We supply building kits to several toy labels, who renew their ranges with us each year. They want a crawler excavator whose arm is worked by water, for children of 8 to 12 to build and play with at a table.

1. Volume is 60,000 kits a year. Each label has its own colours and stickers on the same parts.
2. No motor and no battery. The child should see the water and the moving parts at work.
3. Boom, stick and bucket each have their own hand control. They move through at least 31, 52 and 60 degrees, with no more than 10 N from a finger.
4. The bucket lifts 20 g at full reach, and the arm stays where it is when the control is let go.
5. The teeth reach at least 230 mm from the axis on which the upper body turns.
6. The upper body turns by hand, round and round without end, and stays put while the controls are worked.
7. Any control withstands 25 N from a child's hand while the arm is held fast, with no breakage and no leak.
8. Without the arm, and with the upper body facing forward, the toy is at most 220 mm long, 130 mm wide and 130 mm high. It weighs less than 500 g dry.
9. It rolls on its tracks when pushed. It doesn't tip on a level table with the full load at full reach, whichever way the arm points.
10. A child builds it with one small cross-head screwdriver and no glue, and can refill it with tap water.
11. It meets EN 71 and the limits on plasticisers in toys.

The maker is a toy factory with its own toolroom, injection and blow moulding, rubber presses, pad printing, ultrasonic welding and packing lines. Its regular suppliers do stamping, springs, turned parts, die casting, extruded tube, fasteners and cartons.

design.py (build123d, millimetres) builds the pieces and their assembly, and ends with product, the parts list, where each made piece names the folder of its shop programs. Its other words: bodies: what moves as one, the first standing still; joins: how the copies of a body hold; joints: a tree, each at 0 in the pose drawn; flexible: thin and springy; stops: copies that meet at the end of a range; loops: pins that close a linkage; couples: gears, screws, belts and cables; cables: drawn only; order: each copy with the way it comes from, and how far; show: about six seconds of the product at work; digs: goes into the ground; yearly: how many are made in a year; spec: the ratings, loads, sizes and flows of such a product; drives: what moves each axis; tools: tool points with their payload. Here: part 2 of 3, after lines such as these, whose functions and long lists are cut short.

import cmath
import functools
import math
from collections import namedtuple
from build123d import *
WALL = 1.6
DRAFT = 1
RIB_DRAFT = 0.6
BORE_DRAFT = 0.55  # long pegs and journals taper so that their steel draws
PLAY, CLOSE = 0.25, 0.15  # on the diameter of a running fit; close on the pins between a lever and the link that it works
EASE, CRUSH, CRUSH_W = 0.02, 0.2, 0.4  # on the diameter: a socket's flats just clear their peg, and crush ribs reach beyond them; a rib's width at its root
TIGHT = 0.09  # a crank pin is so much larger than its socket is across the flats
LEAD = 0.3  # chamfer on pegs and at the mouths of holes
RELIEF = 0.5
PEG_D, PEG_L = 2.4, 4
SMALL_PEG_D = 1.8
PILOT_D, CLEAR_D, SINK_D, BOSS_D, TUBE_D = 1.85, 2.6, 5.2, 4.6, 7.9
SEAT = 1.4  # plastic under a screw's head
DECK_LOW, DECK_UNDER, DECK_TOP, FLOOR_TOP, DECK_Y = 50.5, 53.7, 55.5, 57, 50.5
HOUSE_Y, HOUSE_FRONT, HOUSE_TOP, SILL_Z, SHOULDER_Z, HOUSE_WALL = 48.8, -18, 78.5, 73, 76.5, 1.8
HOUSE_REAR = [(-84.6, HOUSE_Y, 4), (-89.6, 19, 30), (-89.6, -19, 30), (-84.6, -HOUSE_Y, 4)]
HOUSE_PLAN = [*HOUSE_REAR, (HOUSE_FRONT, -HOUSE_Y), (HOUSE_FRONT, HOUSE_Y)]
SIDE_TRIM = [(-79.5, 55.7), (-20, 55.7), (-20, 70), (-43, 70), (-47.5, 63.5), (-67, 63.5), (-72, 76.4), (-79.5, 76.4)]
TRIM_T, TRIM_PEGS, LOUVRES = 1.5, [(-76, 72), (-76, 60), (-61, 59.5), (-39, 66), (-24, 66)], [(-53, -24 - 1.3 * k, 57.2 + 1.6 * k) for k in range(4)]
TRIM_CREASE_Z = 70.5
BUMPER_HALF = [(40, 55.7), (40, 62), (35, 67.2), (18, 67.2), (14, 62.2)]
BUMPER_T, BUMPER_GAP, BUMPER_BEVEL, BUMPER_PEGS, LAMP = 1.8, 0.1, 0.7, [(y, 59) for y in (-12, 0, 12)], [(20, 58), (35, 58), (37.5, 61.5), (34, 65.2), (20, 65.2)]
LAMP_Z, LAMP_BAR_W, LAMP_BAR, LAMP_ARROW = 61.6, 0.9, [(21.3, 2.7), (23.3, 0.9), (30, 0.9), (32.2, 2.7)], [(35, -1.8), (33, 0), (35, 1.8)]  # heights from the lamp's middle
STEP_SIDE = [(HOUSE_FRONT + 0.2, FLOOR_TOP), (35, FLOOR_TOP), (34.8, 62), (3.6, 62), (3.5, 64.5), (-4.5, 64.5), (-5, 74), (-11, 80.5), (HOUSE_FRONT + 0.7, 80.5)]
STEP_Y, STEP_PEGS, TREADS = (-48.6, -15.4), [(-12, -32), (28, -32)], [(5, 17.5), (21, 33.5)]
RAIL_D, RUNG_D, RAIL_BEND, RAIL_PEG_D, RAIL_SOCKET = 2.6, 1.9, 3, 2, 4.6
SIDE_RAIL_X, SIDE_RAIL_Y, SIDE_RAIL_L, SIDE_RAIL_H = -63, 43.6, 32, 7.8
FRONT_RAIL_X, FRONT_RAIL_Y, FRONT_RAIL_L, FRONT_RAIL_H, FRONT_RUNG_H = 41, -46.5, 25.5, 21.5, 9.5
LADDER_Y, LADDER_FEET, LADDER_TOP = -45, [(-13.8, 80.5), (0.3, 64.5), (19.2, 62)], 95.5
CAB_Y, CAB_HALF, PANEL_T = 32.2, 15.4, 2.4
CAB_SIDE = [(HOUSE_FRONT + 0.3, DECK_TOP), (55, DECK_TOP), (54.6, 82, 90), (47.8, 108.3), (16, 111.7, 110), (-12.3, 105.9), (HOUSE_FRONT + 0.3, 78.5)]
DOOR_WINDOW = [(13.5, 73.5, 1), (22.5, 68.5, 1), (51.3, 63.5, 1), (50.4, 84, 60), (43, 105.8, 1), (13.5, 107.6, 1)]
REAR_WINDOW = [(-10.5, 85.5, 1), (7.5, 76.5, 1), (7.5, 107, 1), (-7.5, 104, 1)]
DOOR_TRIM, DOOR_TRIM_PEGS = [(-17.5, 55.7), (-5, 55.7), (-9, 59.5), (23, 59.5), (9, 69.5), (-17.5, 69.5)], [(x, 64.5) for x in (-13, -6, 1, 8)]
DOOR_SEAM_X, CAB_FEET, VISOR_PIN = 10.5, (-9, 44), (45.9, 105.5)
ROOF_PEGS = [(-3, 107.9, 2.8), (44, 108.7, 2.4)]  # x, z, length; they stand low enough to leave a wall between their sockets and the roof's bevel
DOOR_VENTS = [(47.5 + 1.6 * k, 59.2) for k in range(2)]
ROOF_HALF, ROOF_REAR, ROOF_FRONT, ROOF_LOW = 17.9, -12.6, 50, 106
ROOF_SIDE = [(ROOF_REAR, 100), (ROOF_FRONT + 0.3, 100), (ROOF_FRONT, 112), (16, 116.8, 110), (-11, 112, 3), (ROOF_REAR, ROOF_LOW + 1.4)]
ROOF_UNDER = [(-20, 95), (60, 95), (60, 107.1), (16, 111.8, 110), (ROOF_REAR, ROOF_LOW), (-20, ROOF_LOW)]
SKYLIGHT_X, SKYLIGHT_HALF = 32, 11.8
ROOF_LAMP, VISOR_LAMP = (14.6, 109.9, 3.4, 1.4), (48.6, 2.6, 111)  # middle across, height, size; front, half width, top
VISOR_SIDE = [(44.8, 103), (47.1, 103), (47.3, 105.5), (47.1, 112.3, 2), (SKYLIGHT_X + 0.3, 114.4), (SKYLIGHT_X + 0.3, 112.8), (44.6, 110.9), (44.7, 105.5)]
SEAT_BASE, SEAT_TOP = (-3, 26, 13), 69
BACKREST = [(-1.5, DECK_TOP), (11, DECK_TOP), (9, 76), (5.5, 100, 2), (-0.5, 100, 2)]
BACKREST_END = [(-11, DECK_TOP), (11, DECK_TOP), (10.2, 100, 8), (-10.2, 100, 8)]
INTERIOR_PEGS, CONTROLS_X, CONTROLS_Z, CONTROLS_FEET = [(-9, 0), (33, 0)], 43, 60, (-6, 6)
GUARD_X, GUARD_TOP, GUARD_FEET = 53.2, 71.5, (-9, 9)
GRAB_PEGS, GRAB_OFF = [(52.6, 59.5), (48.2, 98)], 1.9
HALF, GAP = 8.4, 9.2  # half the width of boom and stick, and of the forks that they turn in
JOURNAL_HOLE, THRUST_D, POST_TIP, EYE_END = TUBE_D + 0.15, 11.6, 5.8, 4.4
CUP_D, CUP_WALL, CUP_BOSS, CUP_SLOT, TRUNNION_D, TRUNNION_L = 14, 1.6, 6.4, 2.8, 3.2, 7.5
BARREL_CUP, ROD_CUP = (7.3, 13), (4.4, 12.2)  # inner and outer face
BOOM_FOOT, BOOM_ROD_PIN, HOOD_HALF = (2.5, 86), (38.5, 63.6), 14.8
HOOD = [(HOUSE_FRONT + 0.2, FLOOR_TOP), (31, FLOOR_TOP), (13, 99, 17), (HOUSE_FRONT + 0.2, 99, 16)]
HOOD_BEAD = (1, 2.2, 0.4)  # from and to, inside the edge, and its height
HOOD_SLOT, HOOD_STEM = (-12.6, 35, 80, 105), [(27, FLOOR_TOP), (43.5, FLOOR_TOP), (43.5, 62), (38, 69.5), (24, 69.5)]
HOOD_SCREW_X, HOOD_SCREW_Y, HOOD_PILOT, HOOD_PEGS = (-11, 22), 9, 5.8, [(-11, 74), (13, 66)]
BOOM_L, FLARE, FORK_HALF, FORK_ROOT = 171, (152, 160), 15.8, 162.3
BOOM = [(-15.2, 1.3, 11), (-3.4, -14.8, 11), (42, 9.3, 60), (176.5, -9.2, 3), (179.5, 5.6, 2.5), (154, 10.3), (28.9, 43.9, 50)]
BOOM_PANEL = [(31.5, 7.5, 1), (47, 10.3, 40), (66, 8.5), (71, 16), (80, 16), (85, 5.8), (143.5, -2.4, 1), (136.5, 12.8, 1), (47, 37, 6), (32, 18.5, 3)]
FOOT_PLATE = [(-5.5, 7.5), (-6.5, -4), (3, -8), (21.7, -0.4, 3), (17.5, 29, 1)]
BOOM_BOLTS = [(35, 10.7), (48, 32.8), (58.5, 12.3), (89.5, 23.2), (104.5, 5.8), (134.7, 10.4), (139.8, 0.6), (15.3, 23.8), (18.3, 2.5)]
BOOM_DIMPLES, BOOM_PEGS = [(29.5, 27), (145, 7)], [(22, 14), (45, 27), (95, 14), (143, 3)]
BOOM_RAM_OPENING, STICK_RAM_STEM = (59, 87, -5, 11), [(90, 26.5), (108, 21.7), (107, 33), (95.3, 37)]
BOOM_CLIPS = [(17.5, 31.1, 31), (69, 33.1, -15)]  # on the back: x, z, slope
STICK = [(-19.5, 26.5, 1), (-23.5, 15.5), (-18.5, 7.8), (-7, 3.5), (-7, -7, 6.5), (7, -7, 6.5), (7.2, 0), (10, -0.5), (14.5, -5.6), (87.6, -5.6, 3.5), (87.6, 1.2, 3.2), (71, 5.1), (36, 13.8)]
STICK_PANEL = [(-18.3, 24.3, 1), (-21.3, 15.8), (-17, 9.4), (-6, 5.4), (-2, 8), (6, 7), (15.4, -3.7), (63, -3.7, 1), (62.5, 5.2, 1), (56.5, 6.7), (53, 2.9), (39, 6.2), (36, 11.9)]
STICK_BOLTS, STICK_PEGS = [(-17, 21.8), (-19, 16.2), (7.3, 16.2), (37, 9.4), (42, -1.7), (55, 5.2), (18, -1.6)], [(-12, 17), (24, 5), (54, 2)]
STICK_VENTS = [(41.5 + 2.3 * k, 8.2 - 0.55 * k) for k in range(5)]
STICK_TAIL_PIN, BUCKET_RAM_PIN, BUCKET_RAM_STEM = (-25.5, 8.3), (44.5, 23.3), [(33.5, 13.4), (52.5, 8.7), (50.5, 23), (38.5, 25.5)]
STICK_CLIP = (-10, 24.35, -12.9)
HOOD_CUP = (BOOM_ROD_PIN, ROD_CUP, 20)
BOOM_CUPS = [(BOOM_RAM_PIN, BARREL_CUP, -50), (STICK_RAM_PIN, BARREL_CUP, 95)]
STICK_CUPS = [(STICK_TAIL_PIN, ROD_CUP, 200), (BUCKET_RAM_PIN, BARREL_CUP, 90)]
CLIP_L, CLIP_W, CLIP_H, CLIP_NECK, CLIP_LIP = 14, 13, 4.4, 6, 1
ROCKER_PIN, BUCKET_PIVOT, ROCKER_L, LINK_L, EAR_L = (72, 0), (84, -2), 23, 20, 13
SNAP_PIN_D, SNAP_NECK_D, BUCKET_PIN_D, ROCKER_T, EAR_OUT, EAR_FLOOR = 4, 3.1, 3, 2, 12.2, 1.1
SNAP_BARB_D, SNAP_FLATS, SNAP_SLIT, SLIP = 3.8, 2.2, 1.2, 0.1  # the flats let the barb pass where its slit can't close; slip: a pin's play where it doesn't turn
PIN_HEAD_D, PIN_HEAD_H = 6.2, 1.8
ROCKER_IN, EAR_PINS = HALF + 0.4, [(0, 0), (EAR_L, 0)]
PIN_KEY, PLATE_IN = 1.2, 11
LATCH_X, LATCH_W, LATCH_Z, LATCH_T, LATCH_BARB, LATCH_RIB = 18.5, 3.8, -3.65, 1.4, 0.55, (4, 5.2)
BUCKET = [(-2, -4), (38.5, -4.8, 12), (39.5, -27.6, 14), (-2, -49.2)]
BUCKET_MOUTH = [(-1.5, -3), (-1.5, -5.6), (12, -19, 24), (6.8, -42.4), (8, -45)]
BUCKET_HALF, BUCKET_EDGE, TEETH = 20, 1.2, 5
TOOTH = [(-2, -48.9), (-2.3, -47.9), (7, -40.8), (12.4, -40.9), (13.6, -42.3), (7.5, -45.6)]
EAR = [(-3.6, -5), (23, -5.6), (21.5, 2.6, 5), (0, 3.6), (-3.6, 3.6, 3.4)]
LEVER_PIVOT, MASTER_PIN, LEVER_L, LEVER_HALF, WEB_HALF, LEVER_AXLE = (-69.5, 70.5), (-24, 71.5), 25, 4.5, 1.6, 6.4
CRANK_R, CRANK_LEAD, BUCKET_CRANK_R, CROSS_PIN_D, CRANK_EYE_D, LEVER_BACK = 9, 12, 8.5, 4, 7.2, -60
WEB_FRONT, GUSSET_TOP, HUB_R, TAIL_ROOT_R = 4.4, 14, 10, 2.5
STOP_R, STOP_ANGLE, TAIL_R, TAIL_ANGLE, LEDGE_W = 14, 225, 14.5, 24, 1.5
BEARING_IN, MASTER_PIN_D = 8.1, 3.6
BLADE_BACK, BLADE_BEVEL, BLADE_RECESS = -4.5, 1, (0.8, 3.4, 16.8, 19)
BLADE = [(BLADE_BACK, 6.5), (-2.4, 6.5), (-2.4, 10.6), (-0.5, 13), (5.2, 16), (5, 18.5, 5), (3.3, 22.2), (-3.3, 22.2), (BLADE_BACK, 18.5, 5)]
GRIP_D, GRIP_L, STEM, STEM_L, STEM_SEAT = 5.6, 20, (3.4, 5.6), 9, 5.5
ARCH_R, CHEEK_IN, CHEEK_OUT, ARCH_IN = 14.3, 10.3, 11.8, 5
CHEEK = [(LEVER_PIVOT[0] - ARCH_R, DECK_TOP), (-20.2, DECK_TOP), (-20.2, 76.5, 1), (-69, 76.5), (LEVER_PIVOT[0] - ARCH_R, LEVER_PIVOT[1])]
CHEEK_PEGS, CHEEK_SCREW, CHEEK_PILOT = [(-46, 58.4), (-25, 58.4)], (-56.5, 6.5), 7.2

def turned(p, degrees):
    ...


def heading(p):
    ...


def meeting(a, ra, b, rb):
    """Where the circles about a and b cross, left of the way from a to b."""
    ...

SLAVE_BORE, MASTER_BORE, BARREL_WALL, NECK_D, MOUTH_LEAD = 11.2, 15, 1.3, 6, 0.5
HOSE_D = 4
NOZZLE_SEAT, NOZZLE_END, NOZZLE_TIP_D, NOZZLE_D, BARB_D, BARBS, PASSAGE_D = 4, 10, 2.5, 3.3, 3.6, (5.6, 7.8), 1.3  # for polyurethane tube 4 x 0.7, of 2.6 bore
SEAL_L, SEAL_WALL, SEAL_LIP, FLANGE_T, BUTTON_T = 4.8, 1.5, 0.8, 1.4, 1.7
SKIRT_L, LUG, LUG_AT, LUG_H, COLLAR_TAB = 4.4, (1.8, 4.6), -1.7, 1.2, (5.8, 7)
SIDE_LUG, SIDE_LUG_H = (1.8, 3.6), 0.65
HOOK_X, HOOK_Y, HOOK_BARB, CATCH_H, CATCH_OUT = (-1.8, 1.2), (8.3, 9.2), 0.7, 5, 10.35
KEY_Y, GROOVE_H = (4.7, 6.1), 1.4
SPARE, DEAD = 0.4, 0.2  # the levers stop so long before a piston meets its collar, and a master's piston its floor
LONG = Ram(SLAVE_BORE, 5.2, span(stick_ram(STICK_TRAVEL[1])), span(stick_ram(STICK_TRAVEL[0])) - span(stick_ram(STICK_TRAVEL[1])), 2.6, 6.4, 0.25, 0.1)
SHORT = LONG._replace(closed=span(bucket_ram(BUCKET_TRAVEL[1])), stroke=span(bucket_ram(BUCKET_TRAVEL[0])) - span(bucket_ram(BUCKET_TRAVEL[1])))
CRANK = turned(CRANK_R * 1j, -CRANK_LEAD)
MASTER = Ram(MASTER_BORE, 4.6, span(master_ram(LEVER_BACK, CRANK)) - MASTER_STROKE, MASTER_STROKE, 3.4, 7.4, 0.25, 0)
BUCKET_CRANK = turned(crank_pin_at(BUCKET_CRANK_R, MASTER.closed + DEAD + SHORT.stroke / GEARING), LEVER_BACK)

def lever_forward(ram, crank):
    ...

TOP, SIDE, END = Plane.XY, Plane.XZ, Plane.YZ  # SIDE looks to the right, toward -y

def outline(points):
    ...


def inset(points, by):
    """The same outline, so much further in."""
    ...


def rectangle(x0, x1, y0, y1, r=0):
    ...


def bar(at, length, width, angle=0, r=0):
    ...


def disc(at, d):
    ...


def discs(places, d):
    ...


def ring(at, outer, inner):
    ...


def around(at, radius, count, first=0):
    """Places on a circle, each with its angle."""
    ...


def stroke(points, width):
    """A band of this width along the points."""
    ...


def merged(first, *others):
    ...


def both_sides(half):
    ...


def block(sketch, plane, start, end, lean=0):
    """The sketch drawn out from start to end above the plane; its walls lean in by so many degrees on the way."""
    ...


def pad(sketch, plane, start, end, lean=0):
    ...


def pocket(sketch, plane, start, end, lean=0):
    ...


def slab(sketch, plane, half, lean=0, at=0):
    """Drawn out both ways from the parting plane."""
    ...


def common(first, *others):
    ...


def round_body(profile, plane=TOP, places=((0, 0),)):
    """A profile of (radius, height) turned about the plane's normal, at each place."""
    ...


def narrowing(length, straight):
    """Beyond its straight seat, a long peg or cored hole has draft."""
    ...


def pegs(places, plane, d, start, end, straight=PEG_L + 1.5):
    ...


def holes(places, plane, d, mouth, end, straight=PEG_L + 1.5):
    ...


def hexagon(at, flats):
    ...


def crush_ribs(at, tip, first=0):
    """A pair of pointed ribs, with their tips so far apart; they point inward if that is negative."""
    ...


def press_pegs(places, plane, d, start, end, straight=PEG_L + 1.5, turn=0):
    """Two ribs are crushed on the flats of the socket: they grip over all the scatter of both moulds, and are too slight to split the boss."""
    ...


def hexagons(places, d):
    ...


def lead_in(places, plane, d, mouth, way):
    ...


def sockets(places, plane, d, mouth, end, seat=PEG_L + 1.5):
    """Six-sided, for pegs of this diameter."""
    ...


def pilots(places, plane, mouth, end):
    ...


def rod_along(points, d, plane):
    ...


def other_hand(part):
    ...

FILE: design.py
@functools.cache
def make_side_trim_right():
    with BuildPart() as trim:
        pad(outline(SIDE_TRIM), SIDE, HOUSE_Y, HOUSE_Y + 0.6)
        pad(outline(SIDE_TRIM), SIDE, HOUSE_Y + 0.6, HOUSE_Y + TRIM_T, 35)
        pocket([rectangle(x0, x1, z - 0.4, z + 0.4) for x0, x1, z in LOUVRES], SIDE, HOUSE_Y + TRIM_T, HOUSE_Y + TRIM_T - RELIEF)
        face = -HOUSE_Y - TRIM_T
        pocket(outline([(face - RELIEF, TRIM_CREASE_Z - 6), (face + RELIEF, TRIM_CREASE_Z + 6), (face - RELIEF, TRIM_CREASE_Z + 6)]), END, -85, -65)
        press_pegs(TRIM_PEGS, SIDE, PEG_D, HOUSE_Y, HOUSE_Y - 2.6)
    return trim.part


@functools.cache
def make_side_trim_left():
    return other_hand(make_side_trim_right())


def rear_skin(out):
    return block(outline(inset(HOUSE_PLAN, -out)), TOP, 40, 90)


def bumper_back():
    """Three flats, just clear of the housing's rear."""
    return block(outline(inset([p[:2] for p in HOUSE_PLAN], -BUMPER_GAP)), TOP, 40, 90)


def on_bumper_face(edge):
    rim = block(outline(both_sides(BUMPER_HALF)), END, -84, -93, 2)[0].shell()
    return all(skin.distance_to(edge @ 0.5) < 0.01 for skin in (rim, rear_skin(BUMPER_T)[0].shell()))


def lamp_recess(way):
    """Two cranked bars and an arrow stand in it."""
    bars = [[(way * y, LAMP_Z + up * z) for y, z in line] for line, up in ((LAMP_BAR, 1), (LAMP_BAR, -1), (LAMP_ARROW, 1))]
    return outline([(way * y, z) for y, z in LAMP]) - [stroke(line, LAMP_BAR_W) for line in bars]


@functools.cache
def make_bumper():
    with BuildPart() as bumper:
        add(common(block(outline(both_sides(BUMPER_HALF)), END, -84, -93, 2), rear_skin(BUMPER_T)))
        add(bumper_back(), mode=Mode.SUBTRACT)
        chamfer([e for e in bumper.edges() if e.center().Z > DECK_TOP + 1 and on_bumper_face(e)], BUMPER_BEVEL)
        lamps = block([lamp_recess(way) for way in (-1, 1)], END, -84, -93)
        add([lamp - rear_skin(BUMPER_T - 0.6)[0] for lamp in lamps], mode=Mode.SUBTRACT)
        pad(discs(BUMPER_PEGS, PEG_D + 1.6), END, HOUSE_REAR[1][0] - BUMPER_GAP, HOUSE_REAR[1][0])
        press_pegs(BUMPER_PEGS, END, PEG_D, HOUSE_REAR[1][0], HOUSE_REAR[1][0] + 2.6)
    return bumper.part


def step_body(wall):
    side = inset([(x, z - (z == FLOOR_TOP) * wall) for x, z in STEP_SIDE], wall)
    return common(block(outline(side), SIDE, 0, 60), block(rectangle(-30, 50, STEP_Y[0] + wall, STEP_Y[1] - wall), TOP, FLOOR_TOP, 90, DRAFT))


@functools.cache
def make_step_platform():
    tread = STEP_SIDE[2][1]
    with BuildPart() as step:
        add(step_body(0))
        add(step_body(WALL), mode=Mode.SUBTRACT)
        pad([rectangle(*x, -42.5, STEP_Y[1] - 2, 0.6) for x in TREADS], TOP, tread, tread + RELIEF)
        pad([disc((x0 + 2.2 + 2.7 * i, -40.3 + 3.4 * j), 1.2) for x0, _ in TREADS for i in range(4) for j in range(7)], TOP, tread + RELIEF, tread + RELIEF + 0.3)
        add([common([post], [step_body(WALL / 2)]) for post in block(discs(STEP_PEGS, 3.6), TOP, 80, FLOOR_TOP, RIB_DRAFT)])
        press_pegs(STEP_PEGS, TOP, PEG_D, FLOOR_TOP, DECK_TOP - PEG_L)
        for x, z in LADDER_FEET:
            add(common(block(disc((x, LADDER_Y), 5.4), TOP, z, z - 3.8, DRAFT), [step_body(WALL / 2)]))
            sockets([(x, LADDER_Y)], TOP, RAIL_D, z, z - 3.8)
    return step.part


def rail_feet(feet, d, reach, turn=0):
    """A collar and a peg under each post of a rail that stands in the side plane."""
    for x, z in feet:
        add(round_body([(0, z), (RAIL_D / 2 + 0.4, z), (RAIL_D / 2 + 0.4, z + 0.6), (RAIL_D / 2 - 0.1, z + 1.3), (0, z + 1.3)], TOP, [(x, 0)]))
        press_pegs([(x, 0)], TOP, d, z, z - reach, turn=turn)


def hoop(length, height):
    return rod_along([(0, 0.5), (0, height, RAIL_BEND), (length, height, RAIL_BEND), (length, 0.5)], RAIL_D, SIDE)


@functools.cache
def make_side_rail():
    with BuildPart() as rail:
        add(hoop(SIDE_RAIL_L, SIDE_RAIL_H))
        rail_feet([(0, 0), (SIDE_RAIL_L, 0)], RAIL_PEG_D, PEG_L)
    return rail.part


@functools.cache
def make_front_rail():
    with BuildPart() as rail:
        add(hoop(FRONT_RAIL_L, FRONT_RAIL_H))
        pad(disc((0, FRONT_RUNG_H), RUNG_D), END, 0, FRONT_RAIL_L)
        rail_feet([(0, 0), (FRONT_RAIL_L, 0)], RAIL_D, FLOOR_TOP - DECK_LOW - 0.4, turn=90)
    return rail.part


@functools.cache
def make_ladder_rail():
    rear, middle, front = LADDER_FEET
    with BuildPart() as rail:
        add(rod_along([(rear[0], rear[1] + 0.5), (rear[0], LADDER_TOP, 2), (7, 84.5, 30), (front[0], 67.5, 8), (front[0], front[1] + 0.5)], RAIL_D, SIDE))
        pad(disc((middle[0], 0), RAIL_D - 0.3), TOP, middle[1] + 0.5, 87.3)
        for z, x0, x1 in ((85.5, rear[0], middle[0]), (77.5, middle[0], 12), (70.5, middle[0], 17)):
            pad(disc((0, z), RUNG_D), END, x0, x1)
        rail_feet(LADDER_FEET, RAIL_D, 3.5)
    return rail.part


# ---- Cab; its pieces lie about the cab's own middle plane
@functools.cache
def make_cab_side_right():
    inner, face = CAB_HALF - PANEL_T / 2, CAB_HALF + PANEL_T / 2
    windows = (DOOR_WINDOW, REAR_WINDOW)
    with BuildPart() as side:
        pad(outline(CAB_SIDE), SIDE, inner, face)
        pad([outline(inset(w, -1.2)) for w in windows], SIDE, face, face + 0.3)
        pocket([outline(w) for w in windows], SIDE, inner, face + 1)
        pocket([rectangle(DOOR_SEAM_X - 0.3, DOOR_SEAM_X + 0.3, DECK_TOP + 0.8, 109.5), *(bar(p, 0.7, 3.4) for p in DOOR_VENTS)], SIDE, face, face - 0.3)
        press_pegs([(x, -CAB_HALF) for x in CAB_FEET], TOP, PEG_D, DECK_TOP, DECK_TOP - PEG_L)
        for x, z, length in ROOF_PEGS:
            press_pegs([(x, -CAB_HALF)], TOP, RAIL_PEG_D, z - 1, z + length)
        sockets([VISOR_PIN], SIDE, SMALL_PEG_D, inner, face)
    return side.part


@functools.cache
def make_cab_side_left():
    face = CAB_HALF + PANEL_T / 2
    with BuildPart() as side:
        add(make_cab_side_right())
        sockets(DOOR_TRIM_PEGS, SIDE, PEG_D, face, face - PANEL_T)
        sockets(GRAB_PEGS, SIDE, SMALL_PEG_D, face, face - PANEL_T)
        mirror(about=Plane.XZ, mode=Mode.REPLACE)
    return side.part


@functools.cache
def make_door_trim():
    face = CAB_HALF + PANEL_T / 2
    with BuildPart() as trim:
        pad(outline(DOOR_TRIM), SIDE, -face, -face - 0.6)
        pad(outline(DOOR_TRIM), SIDE, -face - 0.6, -face - TRIM_T, 35)
        press_pegs(DOOR_TRIM_PEGS, SIDE, PEG_D, -face, PANEL_T - face)
    return trim.part


def roof_body(wall):
    plan = rectangle(ROOF_REAR - 5, ROOF_FRONT + 5, wall - ROOF_HALF, ROOF_HALF - wall)
    edge = outline(inset(both_sides([(ROOF_HALF + 1, 95), (ROOF_HALF + 1, 110), (ROOF_HALF - 7, 120)]), wall))
    return common(block(outline(inset(ROOF_SIDE, wall)), SIDE, -25, 25), block(plan, TOP, ROOF_LOW - 1, 120, 2), block(edge, END, -20, 60))


@functools.cache
def make_cab_roof():
    with BuildPart() as roof:
        add(roof_body(0))
        add(roof_body(WALL), mode=Mode.SUBTRACT)
        bosses = [(x, way * CAB_HALF) for x, *_ in ROOF_PEGS for way in (-1, 1)]
        add([common([boss], [roof_body(WALL / 2)]) for boss in block(discs(bosses, 5), TOP, 116, ROOF_LOW, DRAFT)])
        pocket(outline(ROOF_UNDER), SIDE, -25, 25)
        for x, z, length in ROOF_PEGS:
            pocket(hexagons([(x, -CAB_HALF), (x, CAB_HALF)], RAIL_PEG_D), TOP, z - 2, z + length + 0.3)
        pocket(rectangle(SKYLIGHT_X, ROOF_FRONT + 5, -SKYLIGHT_HALF, SKYLIGHT_HALF, 2), TOP, ROOF_LOW, 120, DRAFT)
        y, z, wide, high = ROOF_LAMP
        pocket([bar((way * y, z), wide, high, r=0.4) for way in (-1, 1)], END, ROOF_FRONT + 1, ROOF_FRONT - 0.12)
    return roof.part


@functools.cache
def make_cab_visor():
    reach = CAB_HALF - PANEL_T / 2
    with BuildPart() as visor:
        add(common(block(outline(VISOR_SIDE), SIDE, -reach, reach), block(rectangle(SKYLIGHT_X, 50, 0.25 - SKYLIGHT_HALF, SKYLIGHT_HALF - 0.25, 2), TOP, VISOR_PIN[1], 120, DRAFT)))
        add(common(block(outline(VISOR_SIDE), SIDE, -reach, reach), block(rectangle(40, 50, -20, 20), TOP, 100, ROOF_LOW + 2.2)))
        front, half, top = VISOR_LAMP
        pad(rectangle(VISOR_PIN[0] + 0.5, front, -half, half, 0.6), TOP, VISOR_PIN[1], top, 3)
        for way in (-1, 1):
            press_pegs([VISOR_PIN], SIDE, SMALL_PEG_D, way * reach, way * (reach + PANEL_T))
    return visor.part


def backrest(wall):
    lowered = lambda points: inset([(p[0], p[1] - (p[1] == DECK_TOP) * wall, *p[2:]) for p in points], wall)
    return common(block(outline(lowered(BACKREST)), SIDE, -15, 15), block(outline(lowered(BACKREST_END)), END, -5, 15))


CONTROLS_SOCKETS = [(CONTROLS_X, y) for y in CONTROLS_FEET]


def under_controls():
    """The floor is open below the two sockets."""
    return block(discs(CONTROLS_SOCKETS, RAIL_PEG_D + 0.8), TOP, DECK_TOP, FLOOR_TOP, DRAFT)


@functools.cache
def make_cab_interior():
    x0, x1, half = SEAT_BASE
    room = CAB_HALF - PANEL_T / 2 - 0.2
    with BuildPart() as interior:
        pad(rectangle(HOUSE_FRONT + 0.8, GUARD_X - 1.5, -room, room), TOP, DECK_TOP, FLOOR_TOP)
        pad(rectangle(HOUSE_FRONT + 1.4, HOUSE_FRONT + 3.5, -room, room), TOP, FLOOR_TOP, 81.5, RIB_DRAFT)
        pad(rectangle(x0, x1, -half, half, 3), TOP, FLOOR_TOP, SEAT_TOP, 2)
        pad(rectangle(x0 + 4, x1 - 0.8, -8, 8, 2.5), TOP, SEAT_TOP, SEAT_TOP + 1.5, 20)
        add(backrest(0))
        pad(discs([(x1 - 4, way * (half - 2.6)) for way in (-1, 1)], 2.6), TOP, SEAT_TOP, SEAT_TOP + 9, 2)
        pocket(rectangle(x0 + WALL, x1 - WALL, WALL - half, half - WALL, 1.5), TOP, DECK_TOP, SEAT_TOP - WALL, 2)
        add(backrest(1.4), mode=Mode.SUBTRACT)
        pad(discs(CONTROLS_SOCKETS, 5.2), TOP, FLOOR_TOP, CONTROLS_Z, DRAFT)
        sockets(CONTROLS_SOCKETS, TOP, RAIL_PEG_D, CONTROLS_Z, FLOOR_TOP)
        add(under_controls(), mode=Mode.SUBTRACT)
        press_pegs(INTERIOR_PEGS, TOP, PEG_D, DECK_TOP, DECK_TOP - PEG_L)
    return interior.part


@functools.cache
def make_cab_controls():
    with BuildPart() as controls:
        stalks = [rectangle(*sorted((way * 0.6, way * 2.2)), 1, 19) for way in (-1, 1)]
        loops = [bar((way * 5, 19), 8.8, 4.2, r=0.8) for way in (-1, 1)]
        pedals = [bar((way * 6, 4), 3.6, 6, r=0.6) for way in (-1, 1)]
        pad(merged(rectangle(-9, 9, 0, 2), *stalks, *loops, *pedals), END, -1.1, 1.1)
        pocket([bar((way * 5.2, 19), 5.6, 1.6) for way in (-1, 1)], END, -1.1, 1.1)
        press_pegs([(0, y) for y in CONTROLS_FEET], TOP, RAIL_PEG_D, 0, -PEG_L)
    return controls.part


@functools.cache
def make_cab_guard():
    half, high = CAB_HALF - PANEL_T / 2 - 0.2, GUARD_TOP - DECK_TOP
    with BuildPart() as guard:
        pad(rectangle(-half, half, 0, high, 0.6), END, -1.2, 1.2)
        pocket(outline(both_sides([(half - 5, 3, 1), (half - 1.8, 9, 2), (half - 1.8, high - 2.2, 0.6)])), END, -1.2, 1.2)
        press_pegs([(0, y) for y in GUARD_FEET], TOP, PEG_D, 0, -PEG_L)
    return guard.part


@functools.cache
def make_grab_rail():
    (x0, z0), (x1, z1) = GRAB_PEGS
    with BuildPart() as rail:
        add(rod_along([(x0, z0), (x0 + 2.4, z0 + 3, 3), (54.4, 82, 60), (x1 + 2.4, z1 - 2, 2), (x1, z1)], RUNG_D, SIDE))
        pad([*discs(GRAB_PEGS, 3.2), bar((x1 + 3.6, z1 - 2.5), 3.8, 9, 10, 1.2)], SIDE, -1.1, 1.1)  # feet and mirror
        pad(discs(GRAB_PEGS, 2.6), SIDE, 1.1, GRAB_OFF)
        press_pegs(GRAB_PEGS, SIDE, SMALL_PEG_D, GRAB_OFF, GRAB_OFF + PANEL_T)
    return rail.part


# ---- Lever groups; each lies about the middle plane of its bay
STOP_PIN = around(LEVER_PIVOT, STOP_R, 1, STOP_ANGLE)[0][:2]


@functools.cache
def cheek():
    with BuildPart() as plate:
        pad(merged(outline(CHEEK), disc(LEVER_PIVOT, 2 * ARCH_R)), SIDE, CHEEK_IN, CHEEK_OUT)
        x, z = LEVER_PIVOT
        pad(ring(LEVER_PIVOT, 2 * ARCH_R, 2 * ARCH_R - 3) & outline([(x - 20, z - 3), (x, z - 3), (x + 20, z + 12), (x + 20, z + 20), (x - 20, z + 20)]), SIDE, CHEEK_IN, ARCH_IN, DRAFT)
        # Bearings, the seat of the stop pin and the screw's block
        pad([disc(LEVER_PIVOT, LEVER_AXLE + 3.2), disc(MASTER_PIN, MASTER_PIN_D + 2.6), disc(STOP_PIN, CROSS_PIN_D + 3.2)], SIDE, CHEEK_IN, BEARING_IN, DRAFT)
        rear = LEVER_PIVOT[0] - ARCH_R
        spokes = [bar(p, 8, 1.3, p[2]) for angle in (STOP_ANGLE, 270, 320) for p in around(LEVER_PIVOT, 7.9, 1, angle)]
        frame = [rectangle(rear, CHEEK_PEGS[0][0], DECK_TOP, DECK_TOP + WALL), rectangle(rear, rear + 1.5, DECK_TOP, z - 2), bar((x, DECK_TOP + 2.5), 1.3, 5)]
        pad(merged(*spokes, *frame), SIDE, CHEEK_IN, ARCH_IN + 0.8, RIB_DRAFT)
        pad([disc(LEVER_PIVOT, LEVER_AXLE + 3.2), disc(STOP_PIN, CROSS_PIN_D + 3.2)], SIDE, BEARING_IN, ARCH_IN + 0.8, DRAFT)
        pocket([disc(LEVER_PIVOT, LEVER_AXLE + 1), disc(STOP_PIN, CROSS_PIN_D + 0.9)], SIDE, ARCH_IN + 0.8, BEARING_IN, RIB_DRAFT)
        for at, d, end in ((LEVER_PIVOT, LEVER_AXLE, CHEEK_OUT), (MASTER_PIN, MASTER_PIN_D, CHEEK_OUT), (STOP_PIN, CROSS_PIN_D, CHEEK_IN + 0.2)):
            holes([at], SIDE, d + CLOSE, BEARING_IN, end)
        x, y = CHEEK_SCREW
        pad(rectangle(x - 2.4, x + 2.4, DECK_TOP, DECK_TOP + CHEEK_PILOT + 1.1), SIDE, CHEEK_IN, y - 2.4, RIB_DRAFT)
        pilots([(x, -y)], TOP, DECK_TOP, DECK_TOP + CHEEK_PILOT)
    return plate.part


def sockets_to(places, wall):
    pad(discs(places, PEG_D + 2.8), SIDE, wall, 0, DRAFT)
    sockets(places, SIDE, PEG_D, 0, wall, seat=PEG_L + 0.3)


def posts_to(places, wall):
    pad(discs(places, PEG_D + 1.1), SIDE, wall, 0, DRAFT)
    press_pegs(places, SIDE, PEG_D, 0, -PEG_L, straight=2.6)


@functools.cache
def make_cheek_right():
    with BuildPart() as plate:
        add(cheek())
        sockets_to(CHEEK_PEGS, CHEEK_IN)
    return plate.part


@functools.cache
def make_cheek_left():
    with BuildPart() as plate:
        add(cheek())
        posts_to(CHEEK_PEGS, CHEEK_IN)
        mirror(about=Plane.XZ, mode=Mode.REPLACE)
    return plate.part


FORK_IN, FORK_OUT = WEB_HALF + 0.3, WEB_HALF + 2.1


def grip_socket():
    """Six crush ribs hold the grip's stem."""
    top, (thick, wide) = LEVER_L - GRIP_D / 2, STEM
    ribs = crush_ribs((0, 0), CRUSH - wide, 90) + [rib for y in (-1.4, 1.4) for rib in crush_ribs((0, y), CRUSH - thick)]
    section, floor = bar((0, 0), thick + EASE, wide + EASE) - ribs, LEVER_L - STEM_L - 0.3
    mouth = block(bar((0, 0), thick + 2 * LEAD, wide + 2 * LEAD, r=0.9), TOP, top, top - LEAD - CRUSH, 45)
    return [merged(*block(section, TOP, top, floor), *mouth)]


def sector(radius, first, last):
    return disc((0, 0), 2 * radius) & outline([(0, 0), *(around((0, 0), 2 * radius, 1, first + (last - first) * k / 4)[0][:2] for k in range(5))])


def tail_front(ram, crank):
    """The angle of the face that meets the stop pin when this cylinder is right out."""
    return STOP_ANGLE + math.degrees(math.asin(CROSS_PIN_D / 2 / STOP_R)) + lever_forward(ram, crank)


def crank_gusset(crank):
    """It ties an eye that stands ahead of the web to the web's front edge, and runs into the eye's rim without a notch."""
    top, r = complex(WEB_FRONT, GUSSET_TOP), CRANK_EYE_D / 2
    rim = meeting(top, math.sqrt(abs(top - crank) ** 2 - r * r), crank, r)
    return outline([(0, 0), (rim.real, rim.imag), (WEB_FRONT, GUSSET_TOP), (0, GUSSET_TOP)])


def hub_and_tail(front):
    """The face that meets the stop pin runs into the hub with a radius."""
    flat, root = merged(sector(HUB_R, 108, front + TAIL_ANGLE), sector(TAIL_R, front, front + TAIL_ANGLE)).face(), turned(HUB_R, front)
    return flat.fillet_2d(TAIL_ROOT_R, flat.vertices().sort_by_distance((root.real, root.imag))[:1])

def lever_of(ram, crank, *gussets):
    pin, tail = (crank.real, crank.imag), tail_front(ram, crank)
    with BuildPart() as lever:
        web = outline([(-2.8, 0), (2.8, 0), (WEB_FRONT, 8), (WEB_FRONT, 16.5), (-4, 16.5), (-4, 6.5)])
        arm = bar((pin[0] / 2, pin[1] / 2), abs(crank), CRANK_EYE_D - 1.2, heading(crank))
        add(slab(merged(web, arm, *gussets, disc(pin, CRANK_EYE_D), hub_and_tail(tail)), SIDE, WEB_HALF))
        add(slab(outline(BLADE), SIDE, LEVER_HALF - BLADE_BEVEL, DRAFT))
        drum = ring((0, 0), 20.4, 17.6) & outline([(0, 0), (-5, 12), (-12, 12), (-12, -4)])
        for way in (-1, 1):
            pad(outline(inset(BLADE, 0.1)), SIDE, way * (LEVER_HALF - BLADE_BEVEL), way * LEVER_HALF, 35)
            pocket(rectangle(*BLADE_RECESS, 0.5), SIDE, way * LEVER_HALF, way * (LEVER_HALF - RELIEF), DRAFT)
        add(slab(merged(drum, *(bar(p, 1.8, 1.3, p[2]) for p in around((0, 0), 10.3, 16, 135)[:3])), SIDE, LEVER_HALF, DRAFT))
        for way in (-1, 1):
            pegs([(0, 0)], SIDE, LEVER_AXLE + 2 * narrowing(BEARING_IN, 0), 0, way * (CHEEK_OUT - 0.3), straight=0)
            pocket(disc((0, 0), 3.2), SIDE, way * CHEEK_OUT, way * WEB_HALF, RIB_DRAFT)
        pocket(hexagon(pin, CROSS_PIN_D - TIGHT), SIDE, WEB_HALF, -WEB_HALF)
        lead_in([pin], SIDE, CROSS_PIN_D, WEB_HALF, -1)
        add(grip_socket(), mode=Mode.SUBTRACT)
    return lever.part


@functools.cache
def make_lever():
    return lever_of(LONG, CRANK)


@functools.cache
def make_bucket_lever():
    return lever_of(SHORT, BUCKET_CRANK, crank_gusset(BUCKET_CRANK))


@functools.cache
def make_grip():
    r, half = GRIP_D / 2, GRIP_L / 2
    with BuildPart() as grip:
        add(round_body([(0, -half), (r - 0.2, -half + 0.2, 1), (r, 0), (r - 0.2, half - 0.2, 1), (0, half)], SIDE))
        pad(bar((0, 0), *STEM, r=0.6), TOP, 0, -r - STEM_SEAT)
        pad(bar((0, 0), *STEM, r=0.6), TOP, -r - STEM_SEAT, -STEM_L, 10)
        pocket([bar((0, way * 6.2), 2.2, 4.6, r=0.6) for way in (-1, 1)] + [bar((0, 0), 1.2, 3.2)], TOP, -STEM_L, 1, RIB_DRAFT)
    return grip.part


@functools.cache
def make_cross_pin():
    """Crank pin and stop pin of a lever group; the cheeks keep both in."""
    with BuildPart() as pin:
        for way in (-1, 1):
            pegs([(0, 0)], SIDE, CROSS_PIN_D, 0, way * (CHEEK_IN - 0.3), straight=CHEEK_IN)
    return pin.part


# ---- Cylinders: the barrel has its trunnions at the origin, the rod its pin; both point along x
def mouth(ram):
    return ram.start + SEAL_L + FLANGE_T + ram.stroke + SPARE


def barrel_r(ram):
    return ram.bore / 2 + BARREL_WALL


def bore_profile(ram):
    """Without draft, so that the seal is squeezed alike all the way."""
    r = ram.bore / 2
    return [(0, ram.start), (r, ram.start), (r, mouth(ram) - 1.4), (r + MOUTH_LEAD, mouth(ram)), (0, mouth(ram))]


def waterway(ram, side_nozzle):
    """The bore with its passage, and the hole in the nozzle."""
    inner = round_body(bore_profile(ram), END) + block(disc((0, 0), PASSAGE_D + 1), END, ram.start, -1, RIB_DRAFT)
    return inner, block(disc((0, 0), PASSAGE_D), TOP, NOZZLE_END, 0) if side_nozzle else block(disc((0, 0), PASSAGE_D), END, -NOZZLE_END, -1)


def nozzle_profile():
    """A shoulder for the hose to stop on, two barbs, and a tip that is thinner than the hose's bore."""
    (first, second), shank, barb = BARBS, NOZZLE_D / 2, BARB_D / 2
    return [(0, 0), (HOSE_D / 2, 0), (HOSE_D / 2, NOZZLE_SEAT), (shank, NOZZLE_SEAT), (shank, first), (barb, first), (barb, first + 0.3), (shank, second - 0.6), (shank, second),
            (barb, second), (barb, second + 0.3), (NOZZLE_TIP_D / 2, NOZZLE_END), (0, NOZZLE_END)]


def barrel(ram, side_nozzle, lug_plane, side_lug_plane=None):
    """Two lugs stand in the collar's windows; two more in its joint keep the piston from prising the halves apart."""
    r, neck, end = barrel_r(ram), NECK_D / 2, mouth(ram)
    with BuildPart() as body:
        add(round_body([(0, -2.9), (neck, -2.5, 1), (neck, ram.start - 1.7), (r, ram.start - 1.2, 1.2), (r, end), (0, end)], END))
        for way in (-1, 1):
            pegs([(0, 0)], SIDE, TRUNNION_D, 0, way * TRUNNION_L, straight=0)
            pad(bar((end + LUG_AT, 0), *LUG), lug_plane, r * way / 2, way * (r + LUG_H))
            if side_lug_plane:
                pad(bar((end + LUG_AT, 0), *SIDE_LUG), side_lug_plane, r * way / 2, way * (r + SIDE_LUG_H))
        plane, way = (TOP, 1) if side_nozzle else (END, -1)
        add(round_body([(radius, way * out) for radius, out in nozzle_profile()], plane))
        for room in waterway(ram, side_nozzle):
            add(room, mode=Mode.SUBTRACT)
    return body.part


@functools.cache
def make_boom_barrel():
    return barrel(LONG, True, TOP, SIDE)


@functools.cache
def make_stick_barrel():
    return barrel(LONG, False, TOP, SIDE)


@functools.cache
def make_bucket_barrel():
    return barrel(SHORT, False, SIDE, TOP)


@functools.cache
def make_master_barrel():
    with BuildPart() as body:
        add(barrel(MASTER, True, SIDE))
        for way in (-1, 1):  # arms reach out to the bearings in the cheeks
            pad(bar((0, 0), 5.4, MASTER_PIN_D + 0.2, r=0.8), SIDE, way * 2, way * (BEARING_IN - 0.2), RIB_DRAFT)
            pegs([(0, 0)], SIDE, MASTER_PIN_D, way * (BEARING_IN - 0.2), way * (CHEEK_OUT - 0.3))
    return body.part


def button_r(ram):
    return ram.bore / 2 - SEAL_WALL


def piston_rod(ram, plane, shank_end):
    """Button, flange and ribbed shank, for a mould that opens square to the plane."""
    back = ram.start + SEAL_L - ram.closed
    for r, x0, x1 in ((ram.bore / 2 - 0.3, back, back + FLANGE_T), (button_r(ram) - ram.relief, back - 2 * BUTTON_T, back - BUTTON_T)):
        add(common(block(disc((0, 0), 2 * r), END, x0 - 1, x1 + 1), slab(rectangle(x0, x1, -10, 10), plane, r + 0.1, RIB_DRAFT)))
    pad(disc((0, 0), 2 * (button_r(ram) - SEAL_LIP - ram.relief)), END, back - BUTTON_T - 0.2, back + 0.2)
    cross = merged(bar((0, 0), 12, WALL), bar((0, 0), WALL, 12)) & disc((0, 0), ram.cross)
    pad(cross, END, back + FLANGE_T - 0.2, shank_end)


def slave_rod(ram, pins):
    eye = [(-7.5, -3.5), (3.5, -3.5, 3.3), (3.5, 3.5, 3.3), (-7.5, 3.5)]
    half = ram.cross / 2
    with BuildPart() as rod:
        piston_rod(ram, SIDE, -7)
        add(slab(outline(eye), SIDE, half, DRAFT))
        for way in (-1, 1):
            pocket(rectangle(-6.2, -3.2, -2.2, 2.2, 0.6), SIDE, way * half, way * WALL / 2, DRAFT)
        if pins:
            for way in (-1, 1):
                pocket(rectangle(-2.2, 5, -5, 5) - rectangle(-4, 2.3, -2.2, 2.2, 2), SIDE, way * half, way * 1.2, DRAFT)
                pegs([(0, 0)], SIDE, TRUNNION_D, 0, way * TRUNNION_L, straight=0)
        else:
            holes([(0, 0)], SIDE, SNAP_PIN_D + CLOSE, half, -half, straight=ram.cross)
    return rod.part


@functools.cache
def make_long_rod():
    return slave_rod(LONG, True)


@functools.cache
def make_short_rod():
    return slave_rod(SHORT, False)


@functools.cache
def make_master_rod():
    root, bridge = -11, -9.4
    with BuildPart() as rod:
        piston_rod(MASTER, TOP, root + 0.3)
        plan = rectangle(root, 4, -FORK_OUT, FORK_OUT) - rectangle(bridge, 5, -FORK_IN + 0.05, FORK_IN - 0.05)
        side = merged(rectangle(root, 0, -1.4, 3.3), disc((0, 0), CRANK_EYE_D))
        add(common(slab(plan, TOP, 4, RIB_DRAFT), block(side, SIDE, -5, 5)))
        pocket(disc((0, 0), CROSS_PIN_D + CLOSE), SIDE, -5, 5)
    return rod.part


def seal(ram):
    """A cap with two ribs, as in a syringe, fitted with silicone oil; its back is at the origin. A slave's, of 40 Shore A, presses on the bore with 15 N,
    so that air can push it back; a master's, of 50 Shore A, with 40 N, so that it holds the arm."""
    r, rib, neck, button = ram.bore / 2 - 0.3, ram.bore / 2 + ram.squeeze, button_r(ram) - SEAL_LIP, button_r(ram)
    profile = [(0, -SEAL_L), (r - 0.3, 0.2 - SEAL_L), (r, -3.6), (rib, -3.1), (rib, -2.8), (r, -2.3), (r, -1.5), (rib, -1), (rib, -0.7), (r, -0.2), (r, 0),
               (neck + LEAD, 0), (neck, -LEAD), (neck, -BUTTON_T), (button, -BUTTON_T), (button, -2 * BUTTON_T), (0, -2 * BUTTON_T - 0.1)]
    with BuildPart() as cap:
        add(round_body(profile, END))
    return cap.part


@functools.cache
def make_slave_seal():
    return seal(LONG)


@functools.cache
def make_master_seal():
    return seal(MASTER)


def collar_half(ram, back=SKIRT_L, width=30):
    """Two of them close over the barrel's lugs and guide the rod; the barrel's mouth is at the origin."""
    return common(block(rectangle(-back, ram.end_wall + 0.05, -width / 2, width / 2), TOP, 0, 12, RIB_DRAFT), block(disc((0, 0), 2 * barrel_r(ram) + 2.8), END, -8, 8))


def collar_openings(ram):
    add(common(block(rectangle(-10, 0.08, -15, 15), TOP, 0, 12, RIB_DRAFT), block(disc((0, 0), 2 * barrel_r(ram) + 0.2), END, -12, 1)), mode=Mode.SUBTRACT)
    pocket(disc((0, 0), ram.cross + PLAY + 0.05), END, -1, 6)
    pocket(bar((LUG_AT, 0), LUG[0] + PLAY, LUG[1] + PLAY), TOP, 3, 12)


def side_lug_pockets():
    return block(bar((LUG_AT, 0), SIDE_LUG[0] + PLAY, 2 * (barrel_r(LONG) + SIDE_LUG_H + PLAY)), TOP, 0, (SIDE_LUG[1] + PLAY) / 2)


@functools.cache
def make_slave_collar():
    """Each half has a hook on one side, and on the other the catch for its mate's hook."""
    (x0, x1), (y0, y1), front, under = HOOK_X, HOOK_Y, LONG.end_wall - 0.05, -CATCH_H - 0.1
    hook = outline([(y0 - 2, 0), (y0, 0), (y0 + 0.06, under - 1.6), (y1 - 0.2, under - 1.6), (y1 + HOOK_BARB, under - 0.2), (y1 + HOOK_BARB, under), (y1 + 0.05, under), (y1 - 0.03, 2.6), (y0 - 2, 2.6)])
    with BuildPart() as half:
        add(collar_half(LONG))
        add(collar_half(LONG, *COLLAR_TAB))
        add(common(block(hook, END, -8, 8), slab(rectangle(x0, x1, 0, 12), TOP, 7, RIB_DRAFT)))
        pad(rectangle(0.3 - SKIRT_L, front, -CATCH_OUT, -5, 1), TOP, 0, CATCH_H, RIB_DRAFT)
        pocket(rectangle(x0 - 0.15, x1 + 0.15, -y1 - 0.15, HOOK_BARB - 0.05 - y0), TOP, CATCH_H, 0, RIB_DRAFT)
        pad(rectangle(0.2, front, *KEY_Y), TOP, 0, 0.2 - GROOVE_H, 3)  # tongue and groove keep the hooks in mesh
        pocket(rectangle(0, front + 1, -KEY_Y[1] - 0.05, 0.05 - KEY_Y[0]), TOP, 0, GROOVE_H, DRAFT)
        collar_openings(LONG)
        pocket(bar((LUG_AT - 1, 0), 2, 1.4), TOP, 3, 12)
        add(side_lug_pockets(), mode=Mode.SUBTRACT)
    return half.part


@functools.cache
def make_master_collar():
    """Its flat crown lies against a cheek, which keeps the pair shut."""
    peg = (MASTER.end_wall / 2, barrel_r(MASTER) - 1.8)
    with BuildPart() as half:
        add(collar_half(MASTER))
        pocket(rectangle(-8, 8, -8, 8), TOP, CHEEK_IN - 0.3, 12)
        collar_openings(MASTER)
        press_pegs([peg], TOP, SMALL_PEG_D - 0.2, 0, -2)
        pocket(hexagons([(peg[0], -peg[1])], SMALL_PEG_D - 0.2), TOP, 0, 2.3)
    return half.part


# ---- Arm
def cup_slot(at, faces, toward):
    x, z = at
    slot = Location((x, z, 0), toward) * outline([(0, -CUP_SLOT / 2), (3, -CUP_SLOT / 2), (8, -2.6), (8, 2.6), (3, CUP_SLOT / 2), (0, CUP_SLOT / 2)])
    return block(slot, SIDE, 0, faces[1] - 1.8, RIB_DRAFT)


def cup_under(faces, stem):
    return min(faces[0], HALF - 1.4) if stem else faces[0]


def cup(at, faces, toward, groove, stem=None, d=CUP_D):
    """A round pocket for a trunnion, shaped outside like a slotted screw head; the pin clicks in from the side given."""
    inner, outer = faces
    ceiling, boss_end = outer - 1.8, NECK_D / 2 + 0.5
    if stem:
        pad(outline(stem), SIDE, cup_under(faces, stem), HALF if inner > 5 else outer - 1.2, DRAFT)
    pad(disc(at, d), SIDE, cup_under(faces, stem), outer - 1, DRAFT)
    pad(disc(at, d - 0.3), SIDE, outer - 1, outer, 35)
    pocket(bar(at, d, 1.1, groove), SIDE, outer, outer - 0.6)
    pocket(disc(at, d - 2 * CUP_WALL), SIDE, inner - 0.6, ceiling, DRAFT)
    pad(disc(at, CUP_BOSS), SIDE, ceiling, boss_end, DRAFT)
    holes([at], SIDE, TRUNNION_D - 2 * narrowing(boss_end, 0) + CLOSE, boss_end, ceiling, straight=0)
    add(cup_slot(at, faces, toward), mode=Mode.SUBTRACT)


def journal(at, face):
    """The right half of a fork: a tube that the next link turns on, with the screw's seat at its far end."""
    pad(disc(at, THRUST_D), SIDE, face - WALL, GAP, DRAFT)
    pad(disc(at, TUBE_D - 0.1), SIDE, GAP, 0.3 - GAP, BORE_DRAFT)
    pocket(disc(at, SINK_D), SIDE, face + 1, SEAT - POST_TIP, RIB_DRAFT)
    holes([at], SIDE, BOSS_D + 0.2, 0.3 - GAP, -POST_TIP, straight=0)
    pocket(disc(at, CLEAR_D), SIDE, 0, -GAP)


def journal_post(at, face):
    """The left half of a fork, drawn on the right: the screw's boss, which enters the tube."""
    pad([ring(at, THRUST_D, THRUST_D - 3.2)], SIDE, face - WALL, GAP, DRAFT)
    pad(disc(at, BOSS_D + 0.1), SIDE, face - WALL, POST_TIP, RIB_DRAFT)
    pilots([at], SIDE, POST_TIP, face - WALL)


def bearing_eye():
    pad(disc((0, 0), THRUST_D + 0.8), SIDE, HALF - WALL, EYE_END, DRAFT)
    pad(disc((0, 0), THRUST_D + 0.6), SIDE, HALF, GAP - 0.2)
    holes([(0, 0)], SIDE, JOURNAL_HOLE, GAP - 0.2, EYE_END, straight=0)


def clip_notches(clips):
    return block([bar(c, CLIP_NECK + 0.2, 5, c[2]) for c in clips], SIDE, 0, WALL / 2 + 0.1)


def hood_slot():
    return block(rectangle(*HOOD_SLOT), SIDE, 0, GAP + 0.5, DRAFT)


@functools.cache
def hood_half():
    with BuildPart() as hood:
        pad(outline(HOOD), SIDE, 0, HOOD_HALF - 0.8, RIB_DRAFT)
        pad(outline(inset(HOOD, 0.3)), SIDE, HOOD_HALF - 0.8, HOOD_HALF, 40)
        outer, inner, high = HOOD_BEAD
        bead = (outline(inset(HOOD, outer)) - outline(inset(HOOD, inner))) & rectangle(-30, 40, FLOOR_TOP + 5, 110)
        pad(bead, SIDE, HOOD_HALF, HOOD_HALF + high)
        cup(*HOOD_CUP, 90, HOOD_STEM, CUP_D - 1)
        pocket(outline(inset(HOOD, WALL)), SIDE, 0, HOOD_HALF - WALL, RIB_DRAFT)
        add(hood_slot(), mode=Mode.SUBTRACT)
        pocket(outline([(30.2, 62.6), (31.5, 62.6), (31.5, 67.9), (28, 67.9)]), SIDE, ROD_CUP[0], ROD_CUP[1] - 2.8, DRAFT)
        pad(rectangle(HOOD[1][0] - 2, HOOD_STEM[1][0], FLOOR_TOP, FLOOR_TOP + WALL), SIDE, 0, ROD_CUP[0] + 0.3, RIB_DRAFT)
        pad([rectangle(x - 2.3, x + 2.3, FLOOR_TOP + 1, FLOOR_TOP + 7) for x in HOOD_SCREW_X], SIDE, HOOD_HALF - WALL, HOOD_SCREW_Y - 2.6, RIB_DRAFT)
        pilots([(x, -HOOD_SCREW_Y) for x in HOOD_SCREW_X], TOP, FLOOR_TOP, FLOOR_TOP + HOOD_PILOT)
    return hood.part


@functools.cache
def make_hood_right():
    with BuildPart() as hood:
        add(hood_half())
        pad(disc(BOOM_FOOT, 9.4), SIDE, HOOD_HALF, HOOD_HALF + RELIEF, 20)
        journal(BOOM_FOOT, HOOD_HALF)
        sockets_to(HOOD_PEGS, HOOD_HALF - WALL)
    return hood.part


@functools.cache
def make_hood_left():
    with BuildPart() as hood:
        add(hood_half())
        journal_post(BOOM_FOOT, HOOD_HALF)
        posts_to(HOOD_PEGS, HOOD_HALF - WALL)
        mirror(about=Plane.XZ, mode=Mode.REPLACE)
    return hood.part


def boom_body(wall):
    plan = inset([(-30, 5), (-30, -HALF), (FLARE[0], -HALF), (FLARE[1], -FORK_HALF), (200, -FORK_HALF), (200, 5)], wall)
    return common(block(outline(inset(BOOM, wall)), SIDE, 0, FORK_HALF + 1, RIB_DRAFT), block(outline(plan), TOP, -30, 60))


def boom_openings():
    return block(rectangle(FORK_ROOT, 190, -20, 20), SIDE, 0, GAP, DRAFT) + block(rectangle(*BOOM_RAM_OPENING), SIDE, 0, BARREL_CUP[0], DRAFT) + clip_notches(BOOM_CLIPS)


@functools.cache
def boom_shell():
    with BuildPart() as shell:
        add(boom_body(0))
        add(boom_body(WALL), mode=Mode.SUBTRACT)
        add(boom_openings(), mode=Mode.SUBTRACT)
        pad([outline(BOOM_PANEL), outline(FOOT_PLATE)], SIDE, HALF, HALF + RELIEF, 20)
        pad(discs(BOOM_BOLTS, 2.6), SIDE, HALF + RELIEF, HALF + 1.1, 25)
        pocket(discs(BOOM_DIMPLES, 1.6), SIDE, HALF, HALF - 0.6)
        pad([bar(p, length, 1.1, angle) for *p, length, angle in ((33, 19, 24, 100), (120, 9, 15, 80))], SIDE, HALF - WALL, HALF - WALL - 3, DRAFT)  # ribs
        cup(*BOOM_CUPS[0], 60)
        cup(*BOOM_CUPS[1], 15, STICK_RAM_STEM)
        bearing_eye()
    return shell.part


@functools.cache
def make_boom_right():
    with BuildPart() as shell:
        add(boom_shell())
        journal((BOOM_L, 0), FORK_HALF)
        sockets_to(BOOM_PEGS, HALF - WALL)
    return shell.part


@functools.cache
def make_boom_left():
    with BuildPart() as shell:
        add(boom_shell())
        journal_post((BOOM_L, 0), FORK_HALF)
        posts_to(BOOM_PEGS, HALF - WALL)
        mirror(about=Plane.XZ, mode=Mode.REPLACE)
    return shell.part


@functools.cache
def stick_shell():
    with BuildPart() as shell:
        pad(outline(STICK), SIDE, 0, HALF, RIB_DRAFT)
        pocket(outline(inset(STICK, WALL)), SIDE, 0, HALF - WALL, RIB_DRAFT)
        add(clip_notches([STICK_CLIP]), mode=Mode.SUBTRACT)
        pad(outline(STICK_PANEL), SIDE, HALF, HALF + RELIEF, 20)
        pad(discs(STICK_BOLTS, 2.9), SIDE, HALF, HALF + 1.1, 20)
        pocket([bar(p, 1.1, 3, -13, 0.45) for p in STICK_VENTS], SIDE, HALF, HALF - RELIEF)
        cup(*STICK_CUPS[0], 100)
        cup(*STICK_CUPS[1], 20, BUCKET_RAM_STEM)
        bearing_eye()
        pad([disc(ROCKER_PIN, 8.8), disc(BUCKET_PIVOT, 6.2)], SIDE, HALF - WALL, EYE_END, DRAFT)
        for at, d in ((ROCKER_PIN, SNAP_PIN_D), (BUCKET_PIVOT, BUCKET_PIN_D)):
            holes([at], SIDE, d + CLOSE + 2 * narrowing(HALF - EYE_END, 0), HALF, EYE_END, straight=0)
    return shell.part


@functools.cache
def make_stick_right():
    with BuildPart() as shell:
        add(stick_shell())
        sockets_to(STICK_PEGS, HALF - WALL)
    return shell.part


@functools.cache
def make_stick_left():
    with BuildPart() as shell:
        add(stick_shell())
        posts_to(STICK_PEGS, HALF - WALL)
        mirror(about=Plane.XZ, mode=Mode.REPLACE)
    return shell.part


@functools.cache
def make_hose_clip():
    under = -WALL - 0.2
    with BuildPart() as clip:
        lip = [(CLIP_W / 2 - 1.6, CLIP_H), (CLIP_W / 2 - 1.1, CLIP_H - CLIP_LIP), (8, CLIP_H - CLIP_LIP), (8, CLIP_H + WALL)]  # a hose is pinched in under it
        add(common(slab(outline(both_sides(lip)), END, CLIP_L / 2 + 1, RIB_DRAFT), block(bar((0, 0), CLIP_L, CLIP_W, r=2.5), TOP, 0, 10)))
        add(slab(rectangle(-WALL / 2, WALL / 2, 0.05, CLIP_H + 0.5), END, CLIP_L / 2 - 1.5, RIB_DRAFT))
        add(slab(merged(rectangle(-WALL / 2, WALL / 2, under, 1), rectangle(-2.8, 2.8, under - 1.3, under)), END, CLIP_NECK / 2))
    return clip.part


def bucket_body(wall):
    side = inset([(x - (x < 0) * 2 * wall, z - (z < -40) * wall, *r) for x, z, *r in BUCKET], wall)
    body = common(block(outline(side), SIDE, -30, 30), block(rectangle(wall - BUCKET_HALF, BUCKET_HALF - wall, -60, 10), END, -5, 45, DRAFT))
    return body if wall else body.fillet(BUCKET_EDGE, [e for e in body.edges() if abs(e.center().Y) > BUCKET_HALF / 2 and e.center().X > 0])


def bucket_front():
    """All that lies before the bucket's mouth."""
    return block(outline([(-20, -3), *BUCKET_MOUTH, (8, -60), (-20, -60)]), SIDE, -30, 30)


def tooth_plans():
    middles = [(k / (TEETH - 1) - 0.5) * (2 * BUCKET_HALF - 4) for k in range(TEETH)]
    return block([outline([(-3, y - 1.8), (6.5, y - 2.4), (15, y - 2.4), (15, y + 2.4), (6.5, y + 2.4), (-3, y + 1.8)]) for y in middles], TOP, -55, -30)


def bucket_notch():
    return block(rectangle(-5, 3.6, -ROCKER_IN, ROCKER_IN), TOP, -7, 0)


@functools.cache
def make_bucket():
    with BuildPart() as bucket:
        add(bucket_body(0))
        add(bucket_body(WALL), mode=Mode.SUBTRACT)
        add(bucket_front(), mode=Mode.SUBTRACT)
        add(bucket_notch(), mode=Mode.SUBTRACT)
        ears = slab([rectangle(-EAR_OUT, 0.05 - ROCKER_IN, -8, 8), rectangle(ROCKER_IN - 0.05, PLATE_IN, -8, 8)], END, 25, RIB_DRAFT)
        add([common([ear], block(outline(EAR), SIDE, -15, 15)) for ear in ears])
        add([common([plan], block(outline(TOOTH), SIDE, -30, 30)) for plan in tooth_plans()])
        pad(rectangle(*LATCH_RIB, -5.4, LATCH_Z + 0.1), END, 3.6, 22, RIB_DRAFT)  # the pin plate latches behind it
        add(ear_openings(), mode=Mode.SUBTRACT)
    return bucket.part


def ear_openings():
    """Through the left ear and blind in the right one for the pins, and a slot for the latch."""
    slot = rectangle(LATCH_X - LATCH_W / 2 - 0.2, LATCH_X + LATCH_W / 2 + 0.2, LATCH_Z - LATCH_BARB - 0.1, LATCH_Z + LATCH_T + 0.6)
    return block(discs(EAR_PINS, BUCKET_PIN_D + SLIP), SIDE, -EAR_OUT, EAR_OUT - EAR_FLOOR) + block(slot, SIDE, -EAR_OUT, 0.2 - ROCKER_IN)


@functools.cache
def make_pin_plate():
    """The outer face of the left ear. It carries both bucket pins, and a latch that lies on the bucket's back."""
    tip, catch, low, top = LATCH_RIB[0] - 2.1, LATCH_RIB[0] - 0.1, LATCH_Z - LATCH_BARB, LATCH_Z + LATCH_T
    latch = outline([(PLATE_IN + 0.3, LATCH_Z), (catch, LATCH_Z), (catch, low), (catch - 0.3, low), (tip, LATCH_Z + 0.2), (tip, top), (PLATE_IN + 0.3, top)])
    with BuildPart() as plate:
        side = outline([(-3.6, -3.8), (21.4, -4.2), (21.4, 2.6, 2.5), *EAR[-2:]])
        add(common(block(side, SIDE, 0, -15), slab(rectangle(-5, 25, PLATE_IN, EAR_OUT + 0.05), TOP, 5, RIB_DRAFT)))
        pegs(EAR_PINS, SIDE, BUCKET_PIN_D, -PLATE_IN - 0.3, EAR_OUT - EAR_FLOOR - 0.2, straight=2 * EAR_OUT)
        pad(latch, END, LATCH_X - LATCH_W / 2, LATCH_X + LATCH_W / 2)
    return plate.part


def rocker(way, snap_x, head_x):
    """way: the side of its outer face. One pin's head and key lie at head_x; the other pin snaps through at snap_x, into a ring that is like a head."""
    inside, outside = -way * ROCKER_T / 2, way * ROCKER_T / 2
    with BuildPart() as arm:
        bow = outline([(0, -3.4), (ROCKER_L * 0.45, 1.2, 18), (ROCKER_L, -2.6), (ROCKER_L + 1, 3.3), (ROCKER_L * 0.42, 9.3, 18), (-2, 3.6)])
        pad(merged(bow, disc((0, 0), 9), disc((ROCKER_L, 0), 7.4)), SIDE, inside, outside)
        pad(ring((snap_x, 0), PIN_HEAD_D, SNAP_BARB_D + 0.4), SIDE, outside, outside + way * PIN_HEAD_H, DRAFT)
        holes([(snap_x, 0)], SIDE, SNAP_NECK_D + SLIP, inside, outside)
        holes([(head_x, 0)], SIDE, SNAP_PIN_D + SLIP, outside, inside)
        pocket(bar((head_x + math.copysign(SNAP_PIN_D / 2, snap_x - head_x), 0), 1.8, PIN_KEY + 0.2), SIDE, inside, outside)
    return arm.part


@functools.cache
def make_rocker_right():
    return rocker(1, 0, ROCKER_L)


@functools.cache
def make_rocker_left():
    return rocker(-1, ROCKER_L, 0)
